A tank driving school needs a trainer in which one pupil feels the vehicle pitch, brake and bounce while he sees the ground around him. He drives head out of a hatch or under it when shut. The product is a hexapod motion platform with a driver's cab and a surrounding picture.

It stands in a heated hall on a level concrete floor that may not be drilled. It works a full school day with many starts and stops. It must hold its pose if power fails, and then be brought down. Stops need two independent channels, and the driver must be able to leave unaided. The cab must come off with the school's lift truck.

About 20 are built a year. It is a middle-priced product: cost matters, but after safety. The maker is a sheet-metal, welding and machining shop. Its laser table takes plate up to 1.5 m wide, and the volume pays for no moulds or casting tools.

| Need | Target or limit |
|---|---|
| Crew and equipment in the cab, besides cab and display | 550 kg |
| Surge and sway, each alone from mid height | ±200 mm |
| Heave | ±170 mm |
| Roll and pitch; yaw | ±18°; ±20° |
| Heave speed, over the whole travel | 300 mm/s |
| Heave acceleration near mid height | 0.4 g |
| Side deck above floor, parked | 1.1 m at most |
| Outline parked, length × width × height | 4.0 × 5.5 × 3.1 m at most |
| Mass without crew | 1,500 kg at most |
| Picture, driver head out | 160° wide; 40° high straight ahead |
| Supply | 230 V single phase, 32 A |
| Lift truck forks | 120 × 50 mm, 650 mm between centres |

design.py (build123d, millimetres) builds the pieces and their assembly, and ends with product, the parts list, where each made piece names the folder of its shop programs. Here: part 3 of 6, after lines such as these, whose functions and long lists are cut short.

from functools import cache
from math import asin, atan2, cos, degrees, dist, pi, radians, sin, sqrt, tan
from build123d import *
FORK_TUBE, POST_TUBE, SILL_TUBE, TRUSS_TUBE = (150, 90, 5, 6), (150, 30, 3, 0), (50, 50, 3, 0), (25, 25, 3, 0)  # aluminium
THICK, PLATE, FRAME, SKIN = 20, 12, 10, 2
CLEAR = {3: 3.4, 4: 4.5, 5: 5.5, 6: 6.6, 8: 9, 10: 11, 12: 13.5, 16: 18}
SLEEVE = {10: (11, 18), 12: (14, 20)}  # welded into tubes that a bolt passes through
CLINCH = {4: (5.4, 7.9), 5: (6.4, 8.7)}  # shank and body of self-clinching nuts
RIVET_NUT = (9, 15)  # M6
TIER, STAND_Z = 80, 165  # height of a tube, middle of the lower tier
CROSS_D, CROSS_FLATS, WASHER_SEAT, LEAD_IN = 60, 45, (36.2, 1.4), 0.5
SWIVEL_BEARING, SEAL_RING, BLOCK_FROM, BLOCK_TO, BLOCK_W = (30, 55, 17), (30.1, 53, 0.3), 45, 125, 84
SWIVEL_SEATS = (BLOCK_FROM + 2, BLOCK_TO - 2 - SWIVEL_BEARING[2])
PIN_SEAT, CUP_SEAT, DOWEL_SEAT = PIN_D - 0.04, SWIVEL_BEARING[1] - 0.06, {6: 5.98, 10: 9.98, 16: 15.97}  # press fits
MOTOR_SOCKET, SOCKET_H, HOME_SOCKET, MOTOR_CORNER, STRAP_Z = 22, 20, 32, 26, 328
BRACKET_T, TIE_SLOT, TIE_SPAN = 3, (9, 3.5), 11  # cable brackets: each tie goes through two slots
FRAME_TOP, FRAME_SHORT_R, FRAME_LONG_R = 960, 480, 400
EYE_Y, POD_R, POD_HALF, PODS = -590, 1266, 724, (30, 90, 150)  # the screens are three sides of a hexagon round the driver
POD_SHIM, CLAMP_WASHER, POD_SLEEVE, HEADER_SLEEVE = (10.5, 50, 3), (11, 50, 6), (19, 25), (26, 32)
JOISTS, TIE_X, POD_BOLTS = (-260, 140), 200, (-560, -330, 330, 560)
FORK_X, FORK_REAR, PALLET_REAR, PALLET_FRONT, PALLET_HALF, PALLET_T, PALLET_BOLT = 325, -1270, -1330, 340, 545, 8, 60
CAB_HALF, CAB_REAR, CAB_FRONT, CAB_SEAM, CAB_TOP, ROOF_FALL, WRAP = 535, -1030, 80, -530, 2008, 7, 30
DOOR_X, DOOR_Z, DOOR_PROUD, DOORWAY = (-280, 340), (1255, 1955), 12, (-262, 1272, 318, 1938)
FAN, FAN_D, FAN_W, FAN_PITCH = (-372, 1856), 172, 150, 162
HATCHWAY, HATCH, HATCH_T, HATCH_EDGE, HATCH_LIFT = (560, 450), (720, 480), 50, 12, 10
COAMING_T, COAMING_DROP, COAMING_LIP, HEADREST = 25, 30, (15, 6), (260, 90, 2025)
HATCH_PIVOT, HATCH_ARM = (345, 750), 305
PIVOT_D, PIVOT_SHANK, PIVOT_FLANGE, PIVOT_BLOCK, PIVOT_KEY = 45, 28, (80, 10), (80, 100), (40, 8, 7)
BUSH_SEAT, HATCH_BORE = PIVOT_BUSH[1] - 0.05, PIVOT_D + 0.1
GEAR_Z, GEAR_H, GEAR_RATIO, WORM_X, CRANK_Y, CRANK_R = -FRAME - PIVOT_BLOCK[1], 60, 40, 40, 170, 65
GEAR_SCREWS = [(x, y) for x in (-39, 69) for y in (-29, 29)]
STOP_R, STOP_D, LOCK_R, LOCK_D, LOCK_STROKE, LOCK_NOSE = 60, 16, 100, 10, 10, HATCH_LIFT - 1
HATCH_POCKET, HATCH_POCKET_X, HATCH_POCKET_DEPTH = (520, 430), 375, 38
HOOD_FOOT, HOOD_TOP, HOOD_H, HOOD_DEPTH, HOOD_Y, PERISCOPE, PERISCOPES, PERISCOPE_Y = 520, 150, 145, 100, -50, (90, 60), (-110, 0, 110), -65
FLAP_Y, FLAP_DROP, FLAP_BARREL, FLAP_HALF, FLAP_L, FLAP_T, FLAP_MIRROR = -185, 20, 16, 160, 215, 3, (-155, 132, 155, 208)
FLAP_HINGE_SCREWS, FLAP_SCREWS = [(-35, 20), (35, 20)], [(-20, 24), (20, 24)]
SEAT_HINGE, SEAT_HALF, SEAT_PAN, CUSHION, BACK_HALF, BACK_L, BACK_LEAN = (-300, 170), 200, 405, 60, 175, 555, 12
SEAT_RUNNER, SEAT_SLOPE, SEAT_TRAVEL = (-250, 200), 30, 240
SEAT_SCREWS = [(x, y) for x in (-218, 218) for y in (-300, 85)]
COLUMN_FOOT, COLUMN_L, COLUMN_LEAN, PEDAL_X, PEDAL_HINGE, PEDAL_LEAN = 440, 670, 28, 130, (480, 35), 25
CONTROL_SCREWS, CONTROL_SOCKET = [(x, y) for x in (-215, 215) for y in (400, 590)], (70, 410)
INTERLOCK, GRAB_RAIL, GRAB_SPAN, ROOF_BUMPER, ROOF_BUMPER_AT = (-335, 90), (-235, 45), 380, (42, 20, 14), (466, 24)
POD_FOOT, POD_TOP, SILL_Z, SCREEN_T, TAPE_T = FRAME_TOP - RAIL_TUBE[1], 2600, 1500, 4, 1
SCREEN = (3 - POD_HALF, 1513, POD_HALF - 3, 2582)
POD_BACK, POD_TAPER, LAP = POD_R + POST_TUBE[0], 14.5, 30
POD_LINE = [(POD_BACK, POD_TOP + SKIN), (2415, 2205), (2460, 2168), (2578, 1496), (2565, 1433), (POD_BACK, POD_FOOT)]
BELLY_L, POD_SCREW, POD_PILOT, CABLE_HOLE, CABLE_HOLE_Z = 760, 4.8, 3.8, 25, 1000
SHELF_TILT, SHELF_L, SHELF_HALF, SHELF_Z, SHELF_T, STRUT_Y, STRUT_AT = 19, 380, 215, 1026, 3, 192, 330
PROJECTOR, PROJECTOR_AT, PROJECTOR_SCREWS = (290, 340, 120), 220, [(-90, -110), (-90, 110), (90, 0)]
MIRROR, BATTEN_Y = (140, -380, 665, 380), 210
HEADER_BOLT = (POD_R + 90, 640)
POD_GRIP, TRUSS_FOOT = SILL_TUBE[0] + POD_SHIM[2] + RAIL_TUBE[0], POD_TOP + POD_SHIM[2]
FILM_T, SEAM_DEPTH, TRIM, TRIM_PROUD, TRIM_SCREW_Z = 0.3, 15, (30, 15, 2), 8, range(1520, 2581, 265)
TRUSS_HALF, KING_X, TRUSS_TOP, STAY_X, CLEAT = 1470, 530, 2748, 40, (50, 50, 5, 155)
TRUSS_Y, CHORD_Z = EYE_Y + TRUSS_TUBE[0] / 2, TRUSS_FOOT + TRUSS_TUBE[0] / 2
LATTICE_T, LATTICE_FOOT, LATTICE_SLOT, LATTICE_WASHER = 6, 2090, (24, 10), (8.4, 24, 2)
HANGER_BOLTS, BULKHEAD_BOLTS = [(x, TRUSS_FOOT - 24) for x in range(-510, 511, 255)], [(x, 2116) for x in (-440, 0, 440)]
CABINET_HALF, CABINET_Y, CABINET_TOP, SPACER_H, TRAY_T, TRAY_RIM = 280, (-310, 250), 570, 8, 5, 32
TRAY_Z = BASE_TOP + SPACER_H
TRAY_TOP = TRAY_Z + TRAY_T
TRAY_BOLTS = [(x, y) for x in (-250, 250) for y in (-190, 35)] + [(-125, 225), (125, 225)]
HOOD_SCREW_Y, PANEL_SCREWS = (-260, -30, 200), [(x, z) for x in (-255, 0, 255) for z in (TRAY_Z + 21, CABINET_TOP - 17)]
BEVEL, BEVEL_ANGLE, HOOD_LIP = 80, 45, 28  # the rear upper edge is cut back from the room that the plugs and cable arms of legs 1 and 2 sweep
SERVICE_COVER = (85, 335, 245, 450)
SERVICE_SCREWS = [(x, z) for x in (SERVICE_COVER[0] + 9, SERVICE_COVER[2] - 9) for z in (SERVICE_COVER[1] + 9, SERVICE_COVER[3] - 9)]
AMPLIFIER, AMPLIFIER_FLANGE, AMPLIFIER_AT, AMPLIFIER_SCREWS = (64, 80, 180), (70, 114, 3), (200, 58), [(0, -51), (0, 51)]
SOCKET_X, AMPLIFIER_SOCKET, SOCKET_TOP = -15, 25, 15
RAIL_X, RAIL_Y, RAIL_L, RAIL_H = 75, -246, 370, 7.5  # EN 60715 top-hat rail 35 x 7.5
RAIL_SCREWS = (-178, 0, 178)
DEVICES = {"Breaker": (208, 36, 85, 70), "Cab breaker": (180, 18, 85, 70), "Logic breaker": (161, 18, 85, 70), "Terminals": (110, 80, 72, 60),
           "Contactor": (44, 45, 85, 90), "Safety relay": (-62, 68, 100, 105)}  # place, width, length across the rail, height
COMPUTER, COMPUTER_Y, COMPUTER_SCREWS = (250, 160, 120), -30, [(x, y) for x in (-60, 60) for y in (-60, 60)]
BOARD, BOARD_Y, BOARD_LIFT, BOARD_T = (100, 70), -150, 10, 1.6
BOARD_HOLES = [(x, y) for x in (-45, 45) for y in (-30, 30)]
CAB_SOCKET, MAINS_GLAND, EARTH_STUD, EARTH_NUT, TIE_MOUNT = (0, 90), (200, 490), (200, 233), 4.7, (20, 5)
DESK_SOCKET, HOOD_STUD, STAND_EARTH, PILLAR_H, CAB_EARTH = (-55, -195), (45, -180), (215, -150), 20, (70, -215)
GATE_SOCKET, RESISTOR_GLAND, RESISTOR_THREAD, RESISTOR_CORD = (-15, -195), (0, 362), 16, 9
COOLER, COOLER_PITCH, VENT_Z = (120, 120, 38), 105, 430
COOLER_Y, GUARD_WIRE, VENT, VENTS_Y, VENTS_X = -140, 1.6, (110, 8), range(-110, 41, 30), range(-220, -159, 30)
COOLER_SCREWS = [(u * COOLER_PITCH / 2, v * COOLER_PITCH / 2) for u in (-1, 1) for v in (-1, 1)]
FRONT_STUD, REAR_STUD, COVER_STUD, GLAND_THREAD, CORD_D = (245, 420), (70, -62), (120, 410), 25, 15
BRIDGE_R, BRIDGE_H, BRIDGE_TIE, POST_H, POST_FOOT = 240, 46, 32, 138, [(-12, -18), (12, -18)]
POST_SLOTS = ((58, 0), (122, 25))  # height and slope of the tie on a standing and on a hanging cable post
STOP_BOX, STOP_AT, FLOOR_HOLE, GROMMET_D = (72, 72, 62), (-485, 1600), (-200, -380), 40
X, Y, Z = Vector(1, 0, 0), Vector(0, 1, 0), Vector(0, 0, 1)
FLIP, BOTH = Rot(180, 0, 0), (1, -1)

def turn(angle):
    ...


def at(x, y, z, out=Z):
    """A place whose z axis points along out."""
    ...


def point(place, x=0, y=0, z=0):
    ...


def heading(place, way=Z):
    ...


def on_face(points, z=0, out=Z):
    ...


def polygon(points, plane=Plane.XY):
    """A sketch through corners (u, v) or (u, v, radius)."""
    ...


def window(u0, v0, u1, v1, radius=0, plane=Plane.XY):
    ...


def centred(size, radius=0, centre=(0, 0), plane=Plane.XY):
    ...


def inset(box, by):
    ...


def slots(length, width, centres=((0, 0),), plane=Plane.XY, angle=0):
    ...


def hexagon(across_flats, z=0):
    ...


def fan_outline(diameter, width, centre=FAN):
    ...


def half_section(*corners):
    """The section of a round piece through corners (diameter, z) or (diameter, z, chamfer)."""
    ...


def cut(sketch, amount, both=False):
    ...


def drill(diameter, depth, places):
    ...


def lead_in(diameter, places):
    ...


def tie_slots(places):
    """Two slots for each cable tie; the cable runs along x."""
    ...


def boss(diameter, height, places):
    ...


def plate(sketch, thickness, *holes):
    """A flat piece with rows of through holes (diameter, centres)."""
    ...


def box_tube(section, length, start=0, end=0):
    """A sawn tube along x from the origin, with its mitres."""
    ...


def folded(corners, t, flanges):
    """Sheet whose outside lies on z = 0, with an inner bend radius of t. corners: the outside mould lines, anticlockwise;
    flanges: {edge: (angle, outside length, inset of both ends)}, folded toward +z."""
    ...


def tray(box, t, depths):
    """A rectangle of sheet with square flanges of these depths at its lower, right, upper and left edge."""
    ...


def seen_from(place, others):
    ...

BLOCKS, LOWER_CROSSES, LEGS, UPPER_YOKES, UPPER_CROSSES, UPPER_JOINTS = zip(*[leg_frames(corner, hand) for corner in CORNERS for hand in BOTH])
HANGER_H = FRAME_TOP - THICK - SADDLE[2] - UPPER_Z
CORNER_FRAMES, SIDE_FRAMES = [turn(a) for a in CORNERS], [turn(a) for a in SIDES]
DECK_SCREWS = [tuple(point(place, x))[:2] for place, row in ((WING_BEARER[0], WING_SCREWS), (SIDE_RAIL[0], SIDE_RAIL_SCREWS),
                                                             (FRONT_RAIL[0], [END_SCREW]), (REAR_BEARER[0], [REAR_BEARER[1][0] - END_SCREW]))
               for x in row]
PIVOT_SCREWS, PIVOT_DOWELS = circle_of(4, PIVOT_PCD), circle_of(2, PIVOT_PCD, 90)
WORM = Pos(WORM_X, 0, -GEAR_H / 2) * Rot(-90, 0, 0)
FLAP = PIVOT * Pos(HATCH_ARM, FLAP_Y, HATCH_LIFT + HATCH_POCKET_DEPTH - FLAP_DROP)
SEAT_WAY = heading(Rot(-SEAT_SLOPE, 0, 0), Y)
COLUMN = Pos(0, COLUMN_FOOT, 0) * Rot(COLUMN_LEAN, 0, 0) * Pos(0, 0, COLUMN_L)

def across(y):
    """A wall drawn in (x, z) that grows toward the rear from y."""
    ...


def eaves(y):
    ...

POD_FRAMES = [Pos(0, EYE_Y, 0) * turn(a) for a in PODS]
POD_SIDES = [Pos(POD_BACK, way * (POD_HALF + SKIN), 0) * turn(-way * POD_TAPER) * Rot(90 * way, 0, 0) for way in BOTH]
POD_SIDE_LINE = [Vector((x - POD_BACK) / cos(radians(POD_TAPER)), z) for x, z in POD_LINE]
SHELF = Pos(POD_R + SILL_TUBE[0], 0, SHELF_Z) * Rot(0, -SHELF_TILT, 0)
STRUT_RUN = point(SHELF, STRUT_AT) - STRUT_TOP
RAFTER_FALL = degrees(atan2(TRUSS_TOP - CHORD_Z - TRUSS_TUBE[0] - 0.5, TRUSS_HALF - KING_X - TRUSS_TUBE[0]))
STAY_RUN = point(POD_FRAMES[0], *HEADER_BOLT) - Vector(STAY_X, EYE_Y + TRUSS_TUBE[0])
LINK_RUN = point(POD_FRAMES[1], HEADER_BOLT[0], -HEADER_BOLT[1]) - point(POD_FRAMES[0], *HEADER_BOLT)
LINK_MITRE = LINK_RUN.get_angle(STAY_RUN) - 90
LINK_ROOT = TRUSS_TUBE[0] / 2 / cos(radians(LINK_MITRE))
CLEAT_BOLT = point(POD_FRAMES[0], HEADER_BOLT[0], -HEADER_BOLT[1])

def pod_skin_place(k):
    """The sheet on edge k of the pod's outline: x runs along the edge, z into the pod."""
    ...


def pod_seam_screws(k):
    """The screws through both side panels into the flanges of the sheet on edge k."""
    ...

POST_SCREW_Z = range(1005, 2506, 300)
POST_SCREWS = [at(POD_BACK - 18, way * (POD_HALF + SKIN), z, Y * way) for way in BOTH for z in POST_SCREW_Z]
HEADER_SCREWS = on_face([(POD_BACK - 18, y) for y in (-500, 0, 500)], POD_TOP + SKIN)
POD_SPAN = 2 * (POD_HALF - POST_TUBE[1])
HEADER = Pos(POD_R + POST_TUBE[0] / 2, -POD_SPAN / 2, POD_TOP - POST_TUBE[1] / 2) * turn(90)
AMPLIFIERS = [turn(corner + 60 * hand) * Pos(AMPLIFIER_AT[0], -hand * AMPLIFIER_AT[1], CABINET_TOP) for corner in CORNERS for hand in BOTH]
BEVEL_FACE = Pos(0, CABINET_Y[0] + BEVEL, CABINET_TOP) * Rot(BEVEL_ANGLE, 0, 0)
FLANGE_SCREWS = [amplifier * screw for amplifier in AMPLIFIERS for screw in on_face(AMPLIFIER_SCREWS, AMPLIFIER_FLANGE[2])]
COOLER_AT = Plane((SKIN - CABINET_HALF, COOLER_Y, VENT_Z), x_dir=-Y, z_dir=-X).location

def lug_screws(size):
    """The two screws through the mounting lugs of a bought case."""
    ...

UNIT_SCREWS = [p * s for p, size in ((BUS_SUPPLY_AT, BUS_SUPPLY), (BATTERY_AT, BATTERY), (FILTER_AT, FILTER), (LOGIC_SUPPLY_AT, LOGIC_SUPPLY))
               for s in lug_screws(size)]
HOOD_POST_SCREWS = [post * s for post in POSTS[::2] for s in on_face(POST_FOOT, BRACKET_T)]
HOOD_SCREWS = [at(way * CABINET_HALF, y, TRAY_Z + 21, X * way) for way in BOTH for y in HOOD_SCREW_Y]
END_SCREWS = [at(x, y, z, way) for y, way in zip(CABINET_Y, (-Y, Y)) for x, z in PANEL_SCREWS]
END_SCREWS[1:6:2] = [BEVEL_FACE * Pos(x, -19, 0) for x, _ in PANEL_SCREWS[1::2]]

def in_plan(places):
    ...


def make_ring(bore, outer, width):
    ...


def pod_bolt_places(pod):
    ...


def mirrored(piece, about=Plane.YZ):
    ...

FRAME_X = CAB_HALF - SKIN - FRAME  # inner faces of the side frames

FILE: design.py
def make_fan():
    with BuildPart() as p:
        extrude(fan_outline(FAN_D, FAN_W, (0, 0)), -51)
        drill(144, 51, [Pos()])
        drill(4, 12, on_face([(0, way * FAN_PITCH / 2) for way in BOTH]))
        boss(56, 45, [at(0, 0, -3, -Z)])
        with Locations(*[turn(72 * k) * Pos(47, 0, -26) * Rot(35, 0, 0) for k in range(5)]):
            Box(44, 36, 2)
        with Locations(*[turn(45 * k) * Pos(0, 0, -3) for k in range(4)]):
            Box(146, 2, 2)  # finger guard
        for diameter in (76, 98, 120):
            revolve(half_section((diameter, -3.5), (diameter + 3, -3.5), (diameter + 3, -1), (diameter, -1)), Axis.Z)
    return p.part


def make_roof_bumper():
    with BuildPart() as p:
        extrude(centred(ROOF_BUMPER, 4), ROOF_BUMPER[2])
        fillet(p.edges().group_by(Axis.Z)[-1], 3)
    return p.part


def make_data_plate():
    with BuildPart() as p:
        extrude(window(-456, 1640, -361, 1704, 3), 1)
    return p.part


def seat_track(length, width):
    """The runner on the seat's side, or the slot in which it slides."""
    middle = Vector(0, *SEAT_RUNNER) + SEAT_WAY * length / 2
    return slots(length + width, width, [(middle.Y, middle.Z)], Plane.YZ, -SEAT_SLOPE)


def make_seat_base():
    with BuildPart() as p:
        extrude(polygon([(-330, 0), (110, 0), (110, 50, 20), (-236, 250, 40), (-330, 250, 40)], Plane.YZ), SEAT_HALF + 35, both=True)
        cut(window(-400, 8, 200, 300, plane=Plane.YZ), SEAT_HALF + 0.2, both=True)
        cut(seat_track(90 + SEAT_TRAVEL, 30.1), SEAT_HALF + 35, both=True)
        drill(8, 20, on_face(SEAT_SCREWS, 0, -Z))
    return p.part


def make_seat():
    (y, z), r = SEAT_HINGE, CUSHION / 2
    with BuildPart() as p:
        extrude(polygon([(y - r, z - r, 25), (y + r, z - r), (y + SEAT_PAN, z + 20, 25), (y + SEAT_PAN, z + 20 + CUSHION, 25), (y + r, z + r),
                         (y - r, z + r, 25)], Plane.YZ), SEAT_HALF, both=True)
        cut(centred((CUSHION + 4, 2 * CUSHION), centre=SEAT_HINGE, plane=Plane.YZ), BACK_HALF + 0.2, both=True)
        for way in BOTH:
            extrude(Pos(way * (SEAT_HALF + 5), 0, 0) * seat_track(90, 30), 20, both=True)
        drill(20.1, 2 * SEAT_HALF, [at(SEAT_HALF, y, z, X)])
    return p.part


def make_seat_back():
    with BuildPart() as p:
        extrude(slots(BACK_L + CUSHION, CUSHION, [(0, BACK_L / 2)], Plane.YZ, 90), BACK_HALF, both=True)
        boss(20, 2 * SEAT_HALF - 4, [at(2 - SEAT_HALF, 0, 0, X)])
    return p.part


def make_control_stand():
    # Floor plate, column, and the head with the gear selector
    y, z = PEDAL_HINGE
    with BuildPart() as p:
        extrude(centred((50, 50), 6, plane=Plane(COLUMN)), -COLUMN_L - 20)
        split(bisect_by=Plane.XY)
        plate(window(-235, 380, 235, 610, 15), 15, (8, CONTROL_SCREWS))
        extrude(centred((110, 80), 10, plane=Plane(COLUMN)), -70)
        boss(24, 30, [COLUMN * at(0, 40, -35, Y)])
        drill(20.1, 40, [COLUMN])
        for way in BOTH:
            extrude(centred((110, 36), 4, (way * PEDAL_X, y)), z + 15)
            cut(centred((80.4, 40), 0, (way * PEDAL_X, y), Plane.XY.offset(15)), z)
            drill(12.1, 110, [at(way * PEDAL_X + 55, y, z, X)])
    return p.part


def make_steering_bar():
    with BuildPart() as p:
        revolve(half_section((0, -39), (20, -39), (20, 0.1), (60, 0.1), (60, 45, 5), (0, 45)), Axis.Z)
        boss(22, 380, [at(-190, 0, 24, X)])
        boss(32, 115, [at(way * 80, 0, 24, X * way) for way in BOTH])
    return p.part


def make_pedal():
    with BuildPart() as p:
        extrude(window(-40, 0, 40, 190, 8, Plane.XZ), 6, both=True)
        boss(28, 80, [at(-40, 0, 0, X)])
        boss(12, 108, [at(-54, 0, 0, X)])
    return p.part


def make_gate_interlock():
    # Whoever comes in by the gate to work on cab or decks pulls this key and keeps it on him: both contacts are open while it is out.
    # It is never trapped and opens nothing; the gate has its own guard lock on the site's fence, which plugs into the gate socket
    with BuildPart() as p:
        extrude(centred((145, 100), 6), 120)
        extrude(centred((56, 56), 4, (42, 0)), 176)
        drill(8, 16, on_face([(way * 50, 0) for way in BOTH], 0, -Z))
    return p.part


def make_gate_key():
    with BuildPart() as p:
        extrude(window(-45, -20, 14, 20, 4, Plane.XY.offset(120)), 52)
        boss(26, 125, [at(-45, 0, 158, -X)])
    return p.part


def make_grab_rail():
    with BuildPart() as p:
        with BuildLine(Plane.XZ) as path:
            FilletPolyline((-16, 48), (GRAB_SPAN - 70, 48), (GRAB_SPAN - 8, 14), radius=40)
        with BuildSketch(Plane((-16, 0, 48), z_dir=X)):
            Circle(13)
        sweep(path=path.line)
        boss(22, 48, [Pos()])
        boss(44, 28, [Pos(GRAB_SPAN, 0, 0)])
        drill(8, 16, on_face([(0, 0), (GRAB_SPAN, 0)], 0, -Z))
    return p.part


# ================================================================ Hatch, drawn about its pivot and swung open
def make_hatch():
    with BuildPart() as p:
        extrude(slots(*HATCH, [(HATCH_ARM, 0)]), HATCH_T)
        fillet(p.edges().group_by(Axis.Z)[-1], HATCH_EDGE)
        cut(slots(*HATCH_POCKET, [(HATCH_POCKET_X, 0)]), HATCH_POCKET_DEPTH)
        drill(HATCH_BORE, HATCH_T, [at(0, 0, HATCH_T)])
        lead_in(HATCH_BORE, [at(0, 0, HATCH_T)])
        drill(8, 19, on_face(PIVOT_SCREWS, HATCH_T))
        drill(6.8, 23, on_face(PIVOT_SCREWS, HATCH_T))
        drill(DOWEL_SEAT[6], 13, on_face(PIVOT_DOWELS, HATCH_T))
        drill(CLEAR[6], HATCH_T, on_face([(HATCH_ARM + x, FLAP_Y + y) for x, y in FLAP_HINGE_SCREWS], HATCH_T))
        for x in PERISCOPES:
            cut(centred(PERISCOPE, 10, (HATCH_ARM + x, PERISCOPE_Y)), HATCH_T)
        with BuildSketch():  # the stop pin runs in this groove
            SlotArc(Edge.make_circle(STOP_R, start_angle=-90, end_angle=90), STOP_D + 0.6)
        extrude(amount=12, mode=Mode.SUBTRACT)
        # For the lock, open and shut; a rod pushed down the hole frees it from outside
        drill(LOCK_D + 1, HATCH_T, on_face([(0, way * LOCK_R) for way in BOTH], HATCH_T))
    return p.part


def pivot_key_outline():
    return slots(*PIVOT_KEY[:2], [(0, GEAR_Z - GEAR_H / 2)], Plane.YZ.offset(PIVOT_SHANK / 2 - 4), 90)


def make_pivot_key():
    with BuildPart() as p:
        extrude(pivot_key_outline(), PIVOT_KEY[2])
    return p.part


def hatch_pivot_section():
    top, foot, journal, shank, (flange, t) = HATCH_LIFT + HATCH_T, GEAR_Z - GEAR_H - 2, PIVOT_D - 0.06, PIVOT_SHANK - 0.04, PIVOT_FLANGE
    return half_section((0, foot - 30), (20, foot - 30, 2), (20, foot - 5), (16.4, foot - 5), (16.4, foot), (shank, foot, 1), (shank, GEAR_Z + 2),
                        (journal, GEAR_Z + 2, 1), (journal, top), (flange, top), (flange, top + t, 1), (0, top + t))


def make_hatch_pivot():
    # Screwed and doweled to the hatch, keyed to the gearbox. A man on the tip of the open hatch bends it with 740 N m, 83 MPa;
    # the nut only keeps it from lifting
    top = HATCH_LIFT + HATCH_T + PIVOT_FLANGE[1]
    with BuildPart() as p:
        revolve(hatch_pivot_section(), Axis.Z)
        cut(pivot_key_outline(), PIVOT_KEY[2])
        drill(CLEAR[8], PIVOT_FLANGE[1], on_face(PIVOT_SCREWS, top))
        drill(6.02, PIVOT_FLANGE[1], on_face(PIVOT_DOWELS, top))
    return p.part


def make_pivot_block():
    # Welded under the roof and to the side frame; carries the pivot's two bushes and the gearbox
    top, foot = (at(0, 0, way * PIVOT_BLOCK[1] / 2, Z * way) for way in BOTH)
    with BuildPart() as p:
        extrude(centred(PIVOT_BLOCK, plane=Plane.YZ.offset(-50)), FRAME_X - HATCH_PIVOT[0] + 50)
        drill(BUSH_SEAT, PIVOT_BLOCK[1], [top])
        lead_in(BUSH_SEAT, [top, foot])
        drill(8, 19, on_face(GEAR_SCREWS, foot.position.Z, -Z))
        drill(6.8, 23, on_face(GEAR_SCREWS, foot.position.Z, -Z))
    return p.part


def worm_wheel(play=0):
    """The hollow shaft with the worm wheel, whose teeth aren't drawn."""
    low, high = -GEAR_H / 2 - 10 - play, -GEAR_H / 2 + 10 + play
    return half_section((0, -GEAR_H), (44 + play, -GEAR_H), (44 + play, low), (61 + play, low), (61 + play, high), (44 + play, high), (44 + play, 0), (0, 0))


def make_hatch_gearbox():
    # The driver cranks the hatch round from his seat, 9 degrees a turn, with both hands under the roof. The worm locks itself:
    # it holds the 34 N m of the hatch at the steepest pose, which is 44 N at the crank
    with BuildPart() as p:
        extrude(window(-50, -PIVOT_BLOCK[0] / 2, 80, PIVOT_BLOCK[0] / 2, 8), -FRAME)
        drill(CLEAR[8], FRAME, on_face(GEAR_SCREWS))
        boss(74, GEAR_H, [FLIP])
        boss(36, CRANK_Y + 44, [WORM * Pos(0, 0, -45)])
        revolve(worm_wheel(0.1), Axis.Z, mode=Mode.SUBTRACT)
        drill(18.1, CRANK_Y + 35.1, [WORM * Pos(0, 0, CRANK_Y)])
    return p.part


def make_hatch_gear_hub():
    with BuildPart() as p:
        revolve(worm_wheel(), Axis.Z)
        drill(PIVOT_SHANK, GEAR_H, [Pos()])
        cut(window(0, -PIVOT_KEY[1] / 2, PIVOT_SHANK / 2 + 3.3, PIVOT_KEY[1] / 2), -GEAR_H)  # DIN 6885 keyway for an 8 x 7 key
    return p.part


def make_hatch_crank():
    with BuildPart() as p:
        boss(18, CRANK_Y + 35, [Pos(0, 0, -35)])
        extrude(slots(CRANK_R + 30, 30, [(0, CRANK_R / 2)], Plane.XY.offset(CRANK_Y), 90), 12)
        boss(22, 80, [Pos(0, CRANK_R, CRANK_Y + 12)])
        fillet(p.edges().sort_by(Axis.Z)[-1], 6)
    return p.part


def make_coaming_pad():
    # Lines the hatchway and covers its upper edge
    (length, width), (lip, rise) = HATCHWAY, COAMING_LIP
    with BuildPart() as p:
        extrude(slots(length, width, plane=Plane.XY.offset(FRAME)), -FRAME - COAMING_DROP)
        extrude(slots(length + 2 * lip, width + 2 * lip, plane=Plane.XY.offset(FRAME)), rise)
        cut(slots(length - 2 * COAMING_T, width - 2 * COAMING_T), COAMING_DROP, both=True)
        fillet([edge for k in (0, -1) for edge in p.faces().sort_by(Axis.Z)[k].inner_wires()[0].edges()], 18)
    return p.part


def make_headrest():
    # On the bulkhead, above the sweep of the hatch
    width, depth, foot = HEADREST
    with BuildPart() as p:
        extrude(polygon([(0, foot), (depth, foot, 20), (depth, foot + 125, 20), (20, foot + 125, 20), (20, foot + 75), (0, foot + 75)], Plane.YZ),
                width / 2, both=True)
    return p.part


def make_hatch_pad():
    # Over the driver's head
    with BuildPart() as p:
        extrude(centred((260, 190), 60), FRAME)
    return p.part


def make_flap_hinge():
    with BuildPart() as p:
        extrude(window(-50, -FLAP_BARREL / 2, 50, 30, 3, Plane.XY.offset(FLAP_DROP)), -10)
        for way in BOTH:
            extrude(window(way * 36, -FLAP_BARREL / 2, way * 50, FLAP_BARREL / 2, 3, Plane.XY.offset(FLAP_DROP)), -FLAP_DROP - FLAP_BARREL / 2)
        drill(8.1, 100, [at(50, 0, 0, X)])
        drill(6, 10, on_face(FLAP_HINGE_SCREWS, FLAP_DROP))
    return p.part


def make_flap_hinge_leaf():
    with BuildPart() as p:
        extrude(window(-35.9, 0, 35.9, 34, plane=Plane.XY.offset(-FLAP_BARREL / 2)), 5)
        boss(FLAP_BARREL, 71.8, [at(-35.9, 0, 0, X)])
        boss(8, 98, [at(-49, 0, 0, X)])
        drill(4, FLAP_BARREL, on_face(FLAP_SCREWS))
    return p.part


def make_mirror_flap():
    # Carries the periscopes' lower mirror, and folds into the hatch's pocket before the hatch is swung
    edge = [(50, 10, 5), (FLAP_HALF, 115, 20), (FLAP_HALF, FLAP_L, 8)]
    with BuildPart() as p:
        plate(polygon(edge + [(-x, y, r) for x, y, r in edge[::-1]]), FLAP_T, (5, FLAP_SCREWS))
    return p.part


def make_flap_edging():
    with BuildPart() as p:
        boss(12, 2 * FLAP_HALF, [at(-FLAP_HALF, FLAP_L, FLAP_T / 2, X)])
        cut(window(-FLAP_HALF, 0, FLAP_HALF, FLAP_L), FLAP_T)
    return p.part


def make_hatch_washer():
    return make_ring(PIVOT_D + 0.4, 90, HATCH_LIFT)


def make_hatch_lock():
    # Holds the hatch open or shut; the driver pulls its knob. In between its pin rides under the hatch, and its contacts are open
    with BuildPart() as p:
        extrude(hexagon(22, -42), 12)
        extrude(window(-9, 0, 9, 28, 2, Plane.XY.offset(-42)), 12)
        boss(20, 42 + LOCK_NOSE, [Pos(0, 0, -42)])
        drill(LOCK_D + 0.05, 42 + LOCK_NOSE, [at(0, 0, LOCK_NOSE)])
    return p.part


def make_hatch_lock_pin():
    with BuildPart() as p:
        revolve(half_section((0, -67), (31, -67, 3), (31, -57), (18, -52), (18, -42), (LOCK_D, -42), (LOCK_D, LOCK_NOSE + LOCK_STROKE, 1),
                             (0, LOCK_NOSE + LOCK_STROKE)), Axis.Z)
    return p.part


HOOD_SLOPE = degrees(atan2(HOOD_H, (HOOD_FOOT - HOOD_TOP) / 2))


def make_periscope_hood():
    length = HOOD_H / sin(radians(HOOD_SLOPE)) - SKIN / tan(radians(HOOD_SLOPE))
    x, y = HOOD_TOP / 2, HOOD_DEPTH / 2
    with BuildPart() as p:
        folded([(-x, -y), (x, -y), (x, y), (-x, y)], SKIN, {1: (HOOD_SLOPE, length, 0), 3: (HOOD_SLOPE, length, 0)})
    return p.part


def hood_outline():
    return polygon([(-HOOD_FOOT / 2, 0), (HOOD_FOOT / 2, 0), (HOOD_FOOT / 2, 3), (HOOD_TOP / 2, HOOD_H + 3), (-HOOD_TOP / 2, HOOD_H + 3),
                    (-HOOD_FOOT / 2, 3)])


def make_hood_back():
    # Close behind the periscopes, to keep the driver's view to the right clear while the hatch is open
    with BuildPart() as p:
        extrude(hood_outline(), SKIN)
    return p.part


def make_hood_face():
    with BuildPart() as p:
        extrude(hood_outline(), SKIN)
        for x in PERISCOPES:
            cut(centred((84, 52), 5, (x, 40)), SKIN)
    return p.part


def make_periscope():
    with BuildPart() as p:
        ceiling = Plane.XY.offset(HATCH_POCKET_DEPTH - HATCH_T)
        extrude(centred((PERISCOPE[0] - 0.2, PERISCOPE[1] - 0.2), 10, plane=ceiling), 80)
        extrude(centred((PERISCOPE[0] + 12, PERISCOPE[1] + 12), 4, plane=ceiling), -16)
    return p.part


# ================================================================ Display pods
def make_pod_post():
    with BuildPart() as p:
        box_tube(POST_TUBE, POD_TOP - POD_FOOT)
        drill(POD_PILOT, POST_TUBE[1], on_face([(z - POD_FOOT, POST_TUBE[0] / 2 - 18) for z in POST_SCREW_Z], POST_TUBE[1] / 2))
        drill(POD_PILOT, POST_TUBE[1], on_face([(z - POD_FOOT, TRIM[0] - 10 - TRIM_PROUD - POST_TUBE[0] / 2) for z in TRIM_SCREW_Z], POST_TUBE[1] / 2))
        drill(CABLE_HOLE, POST_TUBE[1], [at(CABLE_HOLE_Z - POD_FOOT, 0, POST_TUBE[1] / 2)])
    return p.part


def make_pod_header():
    with BuildPart() as p:
        box_tube(POST_TUBE, POD_SPAN)
        drill(POD_PILOT, SKIN + POST_TUBE[2], seen_from(HEADER, HEADER_SCREWS))
        drill(HEADER_SLEEVE[1], POST_TUBE[1], seen_from(HEADER, on_face([(HEADER_BOLT[0], way * HEADER_BOLT[1]) for way in BOTH], POD_TOP)))
    return p.part


def make_pod_sill():
    with BuildPart() as p:
        box_tube(SILL_TUBE, POD_SPAN)
    return p.part


def make_pod_rail():
    with BuildPart() as p:
        box_tube(SILL_TUBE, POD_SPAN)
        drill(POD_SLEEVE[1], SILL_TUBE[0], [at(POD_SPAN / 2 + y, SILL_TUBE[0] / 2, 0, Y) for y in POD_BOLTS])
    return p.part


def make_sheet(box, thickness):
    with BuildPart() as p:
        extrude(window(*box), thickness)
    return p.part


def make_screen():
    # Clear acrylic; the image forms in the rear-projection film that is rolled onto its front
    return make_sheet(SCREEN, SCREEN_T)


def make_screen_trim():
    # Guards the outer edge of a side screen
    w, h, wall = TRIM
    with BuildPart() as p:
        extrude(polygon([(0, 0), (w, 0), (w, wall), (wall, wall), (wall, h), (0, h)], Plane.YZ), POD_TOP - SILL_Z)
        drill(6, wall, on_face([(z - SILL_Z, w - 10) for z in TRIM_SCREW_Z], wall))
    return p.part


def make_seam_strip():
    # Keeps the light out between two pods
    with BuildPart() as p:
        gap = 2 * (POD_R * sin(radians(30)) - POD_HALF * cos(radians(30)))
        way = heading(turn(120), X)
        extrude(polygon([(0, 0), (SEAM_DEPTH, 0), tuple(X * SEAM_DEPTH + way * (gap + SEAM_DEPTH))[:2], tuple(way * gap)[:2]]), POD_TOP - POD_FOOT)
    return p.part


def make_screen_tape():
    # Lets the acrylic grow on its aluminium frame
    with BuildPart() as p:
        extrude(window(*SCREEN), TAPE_T)
        cut(window(*inset(SCREEN, 12)), TAPE_T)
    return p.part


def make_left_pod_side():
    vent, radius = (118, 2440), 56
    screws = [s for s in pod_seam_screws(0) + pod_seam_screws(2) + pod_seam_screws(4) + POST_SCREWS if s.position.Y > 0]
    with BuildPart() as p:
        folded([(c.X, c.Y) for c in POD_SIDE_LINE[::-1]], SKIN, {5: (POD_TAPER, LAP, 3)})
        drill(6, SKIN, seen_from(POD_SIDES[0], screws))
        for z in range(-45, 46, 18):
            cut(slots(2 * round(sqrt(radius**2 - z**2)), 13, [(vent[0], vent[1] + z)]), SKIN)
    return p.part


def make_right_pod_side():
    return mirrored(make_left_pod_side(), Plane.XZ)


def pod_skin(k, length, ends):
    """The sheet on edge k of the pod's outline, with a flange inside each side panel."""
    place = pod_skin_place(k)
    first, last = (POD_HALF + SKIN - SKIN / cos(radians(POD_TAPER)) - (point(place, x).X - POD_BACK) * tan(radians(POD_TAPER)) for x in (0, length))
    side = (heading(place).get_angle(heading(POD_SIDES[0])), LAP, 28)
    folded([(0, -first), (length, -last), (length, last), (0, first)], SKIN, {0: side, 2: side, **ends})
    drill(POD_PILOT, 2 * SKIN, seen_from(place, pod_seam_screws(k)))


def make_pod_top():
    with BuildPart() as p:
        pod_skin(0, dist(*POD_LINE[:2]), {3: (heading(pod_skin_place(0)).get_angle(-Z), LAP, 130)})
        drill(6, SKIN, seen_from(pod_skin_place(0), HEADER_SCREWS))
    return p.part


def make_pod_back():
    bevel = lambda k: (heading(pod_skin_place(2)).get_angle(heading(pod_skin_place(k))), dist(*POD_LINE[k : k + 2]) - 2, 1)
    with BuildPart() as p:
        pod_skin(2, dist(*POD_LINE[2:4]), {3: bevel(1), 1: bevel(3)})
        cut(slots(680, 22, [(x, 0) for x in range(70, 311, 60)], angle=90), SKIN)
    return p.part


def make_pod_belly():
    with BuildPart() as p:
        pod_skin(4, BELLY_L, {1: (90, LAP, 10)})
    return p.part


def make_projector_shelf():
    with BuildPart() as p:
        folded([(0, -SHELF_HALF), (SHELF_L, -SHELF_HALF), (SHELF_L, SHELF_HALF), (0, SHELF_HALF)], SHELF_T,
               {0: (90, 35, 20), 2: (90, 35, 20), 3: (90 - SHELF_TILT, SHELF_Z - POD_FOOT - 10, 1)})
        drill(CLEAR[6], SHELF_T, on_face([(PROJECTOR_AT + x, y) for x, y in PROJECTOR_SCREWS], SHELF_T))
    return p.part


def make_shelf_strut():
    lean = STRUT_RUN.get_angle(-Z)
    with BuildPart() as p:
        box_tube(TRUSS_TUBE, STRUT_RUN.length, -lean, SHELF_TILT - lean)
    return p.part


def make_projector():
    length, width, height = PROJECTOR
    with BuildPart() as p:
        extrude(centred(PROJECTOR, 10), height)
        chamfer(p.edges().group_by(Axis.Z)[-1], 4)
        boss(90, 45, [at(length / 2, 0, height / 2, X)])  # lens
        cut(centred((width - 50, height - 40), 5, (0, height / 2), Plane.YZ.offset(-length / 2)), 6)  # socket panel
        for way in BOTH:
            cut(slots(130, 6, [(10, z) for z in range(30, 91, 12)], Plane.XZ.offset(way * width / 2)), 3, both=True)
            cut(centred((30, 55), 5, (-85, 40), Plane.XZ.offset(way * width / 2)), 1.5, both=True)  # filter door
        drill(6, 14, on_face(PROJECTOR_SCREWS, 0, -Z))
    return p.part


def make_mirror_batten():
    # Holds the mirror clear of the vents
    with BuildPart() as p:
        box_tube(TRUSS_TUBE, MIRROR[2] - MIRROR[0])
    return p.part

def make_mirror():
    # Folds the projector beam back onto the screen
    with BuildPart() as p:
        extrude(window(*MIRROR), 3)
    return p.part


# ================================================================ Truss
def make_truss_chord():
    with BuildPart() as p:
        box_tube(TRUSS_TUBE, 2 * TRUSS_HALF)
    return p.part


def make_truss_crown():
    with BuildPart() as p:
        box_tube(TRUSS_TUBE, 2 * (KING_X + TRUSS_TUBE[0]))
    return p.part


def make_truss_rafter():
    with BuildPart() as p:
        box_tube(TRUSS_TUBE, (TRUSS_HALF - KING_X - TRUSS_TUBE[0]) / cos(radians(RAFTER_FALL)), -RAFTER_FALL, -RAFTER_FALL)
    return p.part


def make_truss_post():
    with BuildPart() as p:
        box_tube(TRUSS_TUBE, TRUSS_TOP - CHORD_Z - TRUSS_TUBE[0])
    return p.part


def make_truss_stay():
    with BuildPart() as p:
        box_tube(TRUSS_TUBE, STAY_RUN.length + 22, -STAY_RUN.get_angle(Y))
        drill(SLEEVE[10][1], TRUSS_TUBE[1], [at(STAY_RUN.length, 0, TRUSS_TUBE[1] / 2)])
    return p.part


def make_truss_link():
    # Carries a stay on to the front pod
    bolt = LINK_RUN.length - LINK_ROOT
    with BuildPart() as p:
        box_tube(TRUSS_TUBE, bolt + 22, LINK_MITRE)
        drill(SLEEVE[10][1], TRUSS_TUBE[1], [at(bolt, 0, TRUSS_TUBE[1] / 2)])
    return p.part


def make_truss_cleat():
    w, h, wall, length = CLEAT
    with BuildPart() as p:
        extrude(polygon([(0, 0), (w, 0), (w, wall), (wall, wall), (wall, h), (0, h)], Plane.YZ), length / 2, both=True)
        drill(CLEAR[10], wall, on_face([(way * (CLEAT_BOLT.Y - EYE_Y + 5 - length / 2), CLEAT_BOLT.X - TRUSS_HALF) for way in BOTH], wall))
    return p.part


def make_truss_hanger():
    with BuildPart() as p:
        plate(window(-540, TRUSS_FOOT - 46, 540, TRUSS_FOOT), FRAME, (8, HANGER_BOLTS))
    return p.part


def make_lattice():
    top, low = POD_TOP - 52, LATTICE_FOOT + 55
    with BuildPart() as p:
        plate(polygon([(-510, LATTICE_FOOT, 5), (510, LATTICE_FOOT, 5), (545, POD_TOP, 5), (-545, POD_TOP, 5)]), LATTICE_T)
        cut(slots(*LATTICE_SLOT, HANGER_BOLTS), LATTICE_T)  # the slots take up 8 each way between truss and cab
        cut(slots(*LATTICE_SLOT, BULKHEAD_BOLTS, angle=90), LATTICE_T)
        cut(polygon([(0, top - 10, 6), (-175, low, 6), (175, low, 6)]), LATTICE_T)
        for way in BOTH:
            cut(polygon([(way * 50, top, 6), (way * 460, top, 6), (way * 228, low + 10, 6)]), LATTICE_T)
            cut(polygon([(way * 503, top - 35, 6), (way * 283, low, 6), (way * 478, low, 6)]), LATTICE_T)
    return p.part


def roof_top(y):
    return eaves(y) + FRAME / cos(radians(ROOF_FALL))


def make_bulkhead():
    with BuildPart() as p:
        plate(window(-FRAME_X, roof_top(EYE_Y), FRAME_X, LATTICE_FOOT + 50), FRAME, (8, BULKHEAD_BOLTS))
    return p.part


def make_roof_wedge():
    rear = CAB_REAR + 30
    with BuildPart() as p:
        extrude(polygon([(rear, roof_top(rear)), (EYE_Y, roof_top(EYE_Y)), (EYE_Y, LATTICE_FOOT - 5), (rear, roof_top(rear) + 12)]), FRAME)
    return p.part


# ================================================================ Cabinet and electrics
def make_tray_spacer():
    return make_ring(CLEAR[8], 30, SPACER_H)


def make_cabinet_tray():
    with BuildPart() as p:
        tray(inset((-CABINET_HALF, CABINET_Y[0], CABINET_HALF, CABINET_Y[1]), SKIN), TRAY_T, [TRAY_RIM] * 4)
        drill(CLEAR[8], TRAY_T, on_face(TRAY_BOLTS, TRAY_T))
        drill(CLEAR[5], TRAY_T, on_face([EARTH_STUD], TRAY_T))
        drill(18, TRAY_T, on_face([STAND_EARTH], TRAY_T))
        drill(5, TRAY_T, on_face(in_plan(UNIT_SCREWS) + [(RAIL_X + x, RAIL_Y) for x in RAIL_SCREWS], TRAY_T))
        drill(3, TRAY_T, on_face([(x, BOARD_Y + y) for x, y in BOARD_HOLES], TRAY_T))
        drill(5, SKIN + TRAY_T, seen_from(Pos(0, 0, TRAY_Z), HOOD_SCREWS + END_SCREWS))
    return p.part


CABINET_HOOD = Pos(0, 0, CABINET_TOP) * Rot(0, 180, 0)


def make_cabinet_hood():
    # The fan blows 250 m3/h in through the left wall, which has no other opening. Half of it leaves upward through the amplifiers' heat sinks (65 cm2),
    # the rest past the battery and through the far and front walls (78 cm2): 6 x 55 W warm the first half by 8 K, the supplies' 180 W the other by 4
    depth, ridge = CABINET_TOP - TRAY_Z - 4, CABINET_Y[0] + BEVEL + SKIN / sin(radians(BEVEL_ANGLE))
    rear, front = CABINET_Y[0] + SKIN + 0.5, CABINET_Y[1] - SKIN
    on_top = lambda points: seen_from(CABINET_HOOD, on_face(points, CABINET_TOP))
    with BuildPart() as p:
        folded([(-CABINET_HALF, ridge), (CABINET_HALF, ridge), (CABINET_HALF, front), (-CABINET_HALF, front)], SKIN,
               {0: (BEVEL_ANGLE, HOOD_LIP, 3), 1: (90, depth, 0.5), 2: (90, HOOD_LIP, 0.5), 3: (90, depth, 0.5)})
        for x in (-CABINET_HALF, CABINET_HALF - SKIN):
            extrude(polygon([(ridge + 10, 8), (ridge - 7, 8), (rear, ridge - rear + 1), (rear, depth), (ridge + 10, depth)], Plane.YZ.offset(x)), SKIN)
        for place in seen_from(CABINET_HOOD, AMPLIFIERS):
            cut(centred((AMPLIFIER[0] + 2, AMPLIFIER[1] + 2), 4, plane=Plane(place)), -SKIN)
        drill(20, SKIN, on_top([CAB_SOCKET]))
        drill(16, SKIN, on_top([DESK_SOCKET, GATE_SOCKET]))
        drill(CLINCH[5][0], SKIN, on_top(in_plan(HOOD_POST_SCREWS + FLANGE_SCREWS)))
        drill(CLEAR[5], SKIN, on_top([HOOD_STUD] + [(x, COMPUTER_Y + y) for x, y in COMPUTER_SCREWS]))
        cut(centred((130, 50), 10, (0, COMPUTER_Y)), SKIN)  # for the computer's plugs
        drill(6, SKIN, seen_from(CABINET_HOOD, HOOD_SCREWS))
        drill(CLINCH[5][0], 3 * SKIN, seen_from(CABINET_HOOD, END_SCREWS[1::2]))
        cut(slots(*VENT, [(y, CABINET_TOP - VENT_Z) for y in VENTS_Y], Plane.YZ, 90), -CABINET_HALF)
        drill(COOLER[0] - 4, SKIN, seen_from(CABINET_HOOD, [COOLER_AT * Pos(0, 0, SKIN)]))
        drill(CLEAR[4], SKIN, seen_from(CABINET_HOOD, [COOLER_AT * s for s in on_face(COOLER_SCREWS, SKIN)]))
    return p.part


BRIDGE_TIES = [Pos(BRIDGE_TIE, hand * AMPLIFIER_AT[1] + way * AMPLIFIER_SOCKET) for hand in BOTH for way in BOTH]


def make_cable_bridge():
    # Welded on the hood; holds the four cables of two amplifiers
    end, half = BRIDGE_TIE + 12, AMPLIFIER_AT[1] + AMPLIFIER_SOCKET + 12
    with BuildPart() as p:
        folded([(0, -half), (end, -half), (end, half), (0, half)], BRACKET_T, {3: (90, BRIDGE_H, 0)})
        tie_slots(BRIDGE_TIES)
    return p.part


POST_TIES = [Plane((0, 0, z), x_dir=X, z_dir=Y).location * turn(slope) for z, slope in POST_SLOTS]


def make_cable_post():
    # Holds the umbilical or the data cable beside its plug
    with BuildPart() as p:
        folded([(-21, -28), (21, -28), (21, 0), (-21, 0)], BRACKET_T, {2: (90, POST_H, 0)})
        drill(6, BRACKET_T, on_face(POST_FOOT, BRACKET_T))
        tie_slots(POST_TIES)
    return p.part


CABINET_REAR = across(CABINET_Y[0]) * Rot(0, 180, 0)


def make_cabinet_rear():
    foot, knee, (x0, z0, x1, z1) = TRAY_Z + 4, CABINET_TOP - BEVEL, inset(SERVICE_COVER, 18)
    with BuildPart() as p:
        folded([(-CABINET_HALF, foot), (CABINET_HALF, foot), (CABINET_HALF, knee), (-CABINET_HALF, knee)], SKIN,
               {2: (BEVEL_ANGLE, BEVEL / sin(radians(BEVEL_ANGLE)) - 1, 0)})
        drill(6, 2 * SKIN, seen_from(CABINET_REAR, [screw * Pos(0, 0, 1) for screw in END_SCREWS[:6]]))
        drill(CLINCH[5][0], SKIN, on_face([(-x, z) for x, z in SERVICE_SCREWS], SKIN))
        drill(CLEAR[5], 2 * SKIN, seen_from(CABINET_REAR, [BEVEL_FACE * Pos(*REAR_STUD, 1)]))
        cut(window(-x1, z0, -x0, z1, 6), SKIN)
    return p.part


def make_cabinet_front():
    with BuildPart() as p:
        plate(window(-CABINET_HALF, TRAY_Z + 4, CABINET_HALF, CABINET_TOP, 4), SKIN, (6, PANEL_SCREWS), (GLAND_THREAD + 0.4, [MAINS_GLAND]),
              (RESISTOR_THREAD + 0.4, [RESISTOR_GLAND]), (CLEAR[5], [FRONT_STUD]))
        cut(slots(*VENT, [(x, VENT_Z) for x in VENTS_X], angle=90), SKIN)
    return p.part


def make_service_cover():
    with BuildPart() as p:
        plate(window(*SERVICE_COVER, 3), SKIN, (6, SERVICE_SCREWS), (CLEAR[5], [COVER_STUD]))
        cut(slots(50, 4, [(190, z) for z in range(368, 419, 25)]), SKIN)
    return p.part


def lugged_case(size):
    extrude(centred(size, 3), size[2])
    plate(centred((size[0] + 32, min(size[1] - 8, 40)), 3), 3, (CLEAR[5], in_plan(lug_screws(size))))


def make_case(size):
    with BuildPart() as p:
        lugged_case(size)
    return p.part


def make_amplifier():
    # Hangs through the hood by its flange, 80 clear of the tray. To change one, its inner plugs are pulled through the nearer end of the cabinet,
    # and with two screws out it lifts 180 under the parked platform; the hood and the other legs' cables stay
    with BuildPart() as p:
        extrude(centred(AMPLIFIER, 3), -AMPLIFIER[2])
        plate(centred(AMPLIFIER_FLANGE, 3), AMPLIFIER_FLANGE[2], (CLEAR[5], AMPLIFIER_SCREWS))
        boss(23, SOCKET_TOP, [Pos(SOCKET_X, AMPLIFIER_SOCKET, 0)])  # M23 motor
        boss(17, SOCKET_TOP, [Pos(SOCKET_X, -AMPLIFIER_SOCKET, 0)])  # M17 feedback
        for y in range(-30, 31, 10):
            cut(centred((22, 7), centre=(18, y)), AMPLIFIER[2], both=True)  # the heat sink's ducts, open at both ends
    return p.part


def make_din_rail():
    half = [(13.5, 0), (13.5, RAIL_H - 1), (17.5, RAIL_H - 1), (17.5, RAIL_H), (12.5, RAIL_H), (12.5, 1)]
    with BuildPart() as p:
        extrude(polygon(half + [(-y, z) for y, z in half[::-1]], Plane.YZ), RAIL_L / 2, both=True)
        drill(CLEAR[5], 1, on_face([(x, 0) for x in RAIL_SCREWS], 1))
    return p.part


def make_rail_device(name):
    """A case whose foot clips round the lips of the 35 mm rail."""
    _, width, length, height = DEVICES[name]
    half = [(17.5, RAIL_H), (17.5, RAIL_H - 1), (16.9, RAIL_H - 1), (18.5, 4), (length / 2, 4), (length / 2, height), (14, height), (14, height + 10)]
    with BuildPart() as p:
        extrude(polygon(half + [(-y, z) for y, z in half[::-1]], Plane.YZ), width / 2, both=True)
    return p.part


def make_computer():
    with BuildPart() as p:
        extrude(centred(COMPUTER, 3), COMPUTER[2])
        chamfer(p.edges().group_by(Axis.Z)[-1], 2)
        drill(5, 12, on_face(COMPUTER_SCREWS, 0, -Z))
    return p.part


def make_interlock_board():
    with BuildPart() as p:
        plate(centred(BOARD), BOARD_T, (3.2, BOARD_HOLES))
    return p.part


def make_board_pillar():
    with BuildPart() as p:
        extrude(hexagon(5.5), BOARD_LIFT)
        boss(3, 5, [at(0, 0, 0, -Z)])
        drill(3, 7, [at(0, 0, BOARD_LIFT)])
    return p.part


def make_cab_socket():
    with BuildPart() as p:
        extrude(hexagon(27), 4)
        revolve(half_section((0, -12), (20, -12), (20, 2), (23, 2), (23, SOCKET_H), (0, SOCKET_H)), Axis.Z)
    return p.part


def make_desk_socket():
    with BuildPart() as p:
        extrude(hexagon(19), 4)
        revolve(half_section((0, -10), (16, -10), (16, 2), (12, 2), (12, 14), (0, 14)), Axis.Z)
    return p.part


def make_earth_pillar():
    with BuildPart() as p:
        extrude(hexagon(10), PILLAR_H)
        boss(5, 8, [at(0, 0, 0, -Z)])
        drill(5, 12, [at(0, 0, PILLAR_H)])
    return p.part


def make_cabinet_fan():
    with BuildPart() as p:
        extrude(centred(COOLER, 6), -COOLER[2])
        drill(COOLER[0] - 4, COOLER[2], [Pos()])
        drill(4, 10, on_face(COOLER_SCREWS))
        boss(50, COOLER[2] - 3, [Pos(0, 0, -COOLER[2])])
        with Locations(*[turn(72 * k) * Pos(39, 0, -17) * Rot(35, 0, 0) for k in range(5)]):
            Box(34, 28, 2)
        with Locations(*[turn(45 + 90 * k) * Pos(0, 0, 1.5 - COOLER[2]) for k in range(2)]):
            Box(COOLER[0], 5, 3)
    return p.part


def make_fan_guard():
    with BuildPart() as p:
        for angle in (45, 135):
            extrude(slots(COOLER_PITCH * sqrt(2), 3, angle=angle), GUARD_WIRE)
        boss(10, GUARD_WIRE, on_face(COOLER_SCREWS))
        drill(CLEAR[4], GUARD_WIRE, on_face(COOLER_SCREWS, GUARD_WIRE))
        for d in range(12, COOLER[0], 15):
            revolve(half_section((d, 0), (d + 2 * GUARD_WIRE, 0), (d + 2 * GUARD_WIRE, GUARD_WIRE), (d, GUARD_WIRE)), Axis.Z)
    return p.part


def make_gland(d, cord):
    with BuildPart() as p:
        extrude(hexagon(SPANNER[d]), 6)
        revolve(half_section((0, -9), (d, -9), (d, 9), (d + 6, 9), (d + 6, d + 6, 4), (0, d + 6)), Axis.Z)
        drill(cord, d + 15, [at(0, 0, d + 6)])
    return p.part


def make_grommet():
    d = GROMMET_D  # the cab loom's plug passes its bore
    with BuildPart() as p:
        revolve(half_section((d - 8, -3), (d - 1, -3), (d + 2, 0), (d, 0), (d, PALLET_T), (d + 6, PALLET_T), (d + 6, PALLET_T + 2), (d - 8, PALLET_T + 2)),
                Axis.Z)
    return p.part


def make_tie_mount():
    width, height = TIE_MOUNT
    with BuildPart() as p:
        extrude(centred((width, width), 2), 1.5)
        extrude(centred((9, 6)), height)
        cut(window(-2.6, 1.5, 2.6, 3.5, plane=Plane.XZ), 3, both=True)
    return p.part


def make_stop_button():
    with BuildPart() as p:
        lugged_case(STOP_BOX)
        revolve(half_section((0, STOP_BOX[2]), (22, STOP_BOX[2]), (22, STOP_BOX[2] + 16), (40, STOP_BOX[2] + 16), (40, STOP_BOX[2] + 30, 4),
                             (0, STOP_BOX[2] + 30)), Axis.Z)
    return p.part


# ================================================================ Standard fasteners
def make_cap_screw(d, length):
    """ISO 4762."""
    head, key = {5: (8.5, 4), 8: (13, 6), 10: (16, 8), 12: (18, 10)}[d]
    with BuildPart() as p:
        revolve(half_section((0, -length), (d, -length, 0.6), (d, 0), (head, 0), (head, d, d / 12), (0, d)), Axis.Z)
        cut(hexagon(key, d), -0.55 * d)
    return p.part


def make_button_screw(d, length):
    """ISO 7380."""
    head, key = {3: (5.7, 2), 4: (7.6, 2.5), 5: (9.5, 3), 6: (10.5, 4), 8: (14, 5)}[d]
    with BuildPart() as p:
        revolve(half_section((0, -length), (d, -length), (d, 0), (head, 0), (head, 0.17 * d), (0.52 * head, 0.55 * d), (0, 0.55 * d)), Axis.Z)
        cut(hexagon(key, 0.55 * d), -0.35 * d)
    return p.part


def make_countersunk_screw(d, length):
    """ISO 10642."""
    with BuildPart() as p:
        revolve(half_section((0, -length), (d, -length, d / 10), (d, -0.62 * d), (2.24 * d, 0), (0, 0)), Axis.Z)
        cut(hexagon({8: 5, 10: 6}[d]), -0.44 * d)
    return p.part


SPANNER = {5: 8, 6: 10, 8: 13, 10: 16, 12: 18, 16: 24, 20: 30, 25: 32}


def make_hex_bolt(d, length):
    """ISO 4017."""
    with BuildPart() as p:
        extrude(hexagon(SPANNER[d]), {6: 4, 8: 5.3, 10: 6.4, 16: 10}[d])
        revolve(half_section((0, -length), (d, -length, 0.6), (d, 0), (0, 0)), Axis.Z)
    return p.part


def make_flange_bolt():
    """DIN 6921 M16x40."""
    with BuildPart() as p:
        extrude(hexagon(21), 14.4)
        revolve(half_section((0, -40), (16, -40, 0.6), (16, 0), (35, 0), (35, 2.4), (20, 5), (0, 5)), Axis.Z)
    return p.part


def make_nut(d, height, collar=0):
    """A hexagon nut; ISO 7040 has a collar for its nylon ring."""
    with BuildPart() as p:
        extrude(hexagon(SPANNER[d]), height)
        boss(0.88 * SPANNER[d], height + collar, [Pos()])
        drill(d, height + collar, [at(0, 0, height + collar)])
    return p.part


def make_clinch_nut(d):
    shank, body = CLINCH[d]
    with BuildPart() as p:
        revolve(half_section((d, -0.9), (shank, -0.9), (shank, 0), (body, 0), (body, 2), (d, 2)), Axis.Z)
    return p.part


def make_rivet_nut():
    # Drawn without the bulge that setting raises behind the wall
    body, length = RIVET_NUT
    with BuildPart() as p:
        revolve(half_section((6, -length), (body, -length, 0.5), (body, 0), (7.5, 0), (7.5, -7), (6, -7)), Axis.Z)
    return p.part


def make_tapping_screw():
    with BuildPart() as p:
        revolve(half_section((0, -13), (1, -13), (POD_SCREW, -9.2), (POD_SCREW, 0), (9.1, 0), (9.1, 2.3), (6.1, 4), (0, 4)), Axis.Z)
        cut(hexagon(3.5, 4), -2.2)
    return p.part


def make_set_screw(d, length):
    with BuildPart() as p:
        revolve(half_section((0, -length), (d, -length, 0.6), (d, 0), (0, 0)), Axis.Z)
        cut(hexagon(d / 2), -0.58 * d)
    return p.part


def make_dowel(d, length):
    with BuildPart() as p:
        revolve(half_section((0, 0), (d, 0, 0.6), (d, length, 0.6), (0, length)), Axis.Z)
    return p.part


# ================================================================ Assembly
def placed(piece, frames, *places):
    """A copy of the piece at each of the places in each of the frames."""
    return [frame * place * piece for frame in frames for place in places or [Pos()]]


def up(z):
    return Pos(0, 0, z)


if __name__ == "__main__":
    HALVES = [side * up(STAND_Z) * flip for side in SIDE_FRAMES for flip in (Pos(), FLIP)]  # both halves of each side of the stand
    CROSSES, ABOUT = LOWER_CROSSES + UPPER_CROSSES, Rot(0, 180, 0)
    SADDLES = [joint * up(HANGER_H) for joint in UPPER_JOINTS]
    RECESSES = [at(0, way * (CROSS_FLATS / 2 - WASHER_SEAT[1]), 0, Y * way) for way in BOTH]
    BACK_TO_BACK = up(SWIVEL_SEATS[0]), up(SWIVEL_SEATS[1] + SWIVEL_BEARING[2]) * FLIP
    REAR_WALL, DOOR_FACE, FAN_FACE = across(CAB_REAR), across(CAB_REAR - DOOR_PROUD), across(CAB_REAR - SKIN)
    TRUSS_HALVES = [Pos(0, TRUSS_Y, 0) * turn(a) * Plane.XZ.location for a in (0, 180)]
    TRUSS_BOLTS = [POD_FRAMES[k] * Pos(HEADER_BOLT[0], way * HEADER_BOLT[1], TRUSS_FOOT)
                   for k, way in ((0, -1), (2, 1), (0, 1), (2, -1), (1, -1), (1, 1))]
    DECK_NUTS = on_face([(way * x, y) for way in BOTH for x, y in DECK_SCREWS], FRAME_TOP)
    FLAP_BACK = FLAP * up(-FLAP_BARREL / 2 - FLAP_T)
    POD_BOLT_HEADS = [p for pod in POD_FRAMES for p in pod_bolt_places(pod)]
    PROJECTORS = [pod * SHELF * Pos(PROJECTOR_AT, 0, 0) for pod in POD_FRAMES]
    RAIL, BOARD_AT = Pos(0, RAIL_Y, TRAY_TOP), Pos(0, BOARD_Y, TRAY_TOP + BOARD_LIFT)
    on_rail = lambda name, shift=0: RAIL * Pos(DEVICES[name][0] + shift, 0, 0)
    wall_screws = lambda points: [at(way * CAB_HALF, y, z, X * way) for way in BOTH for y, z in points]
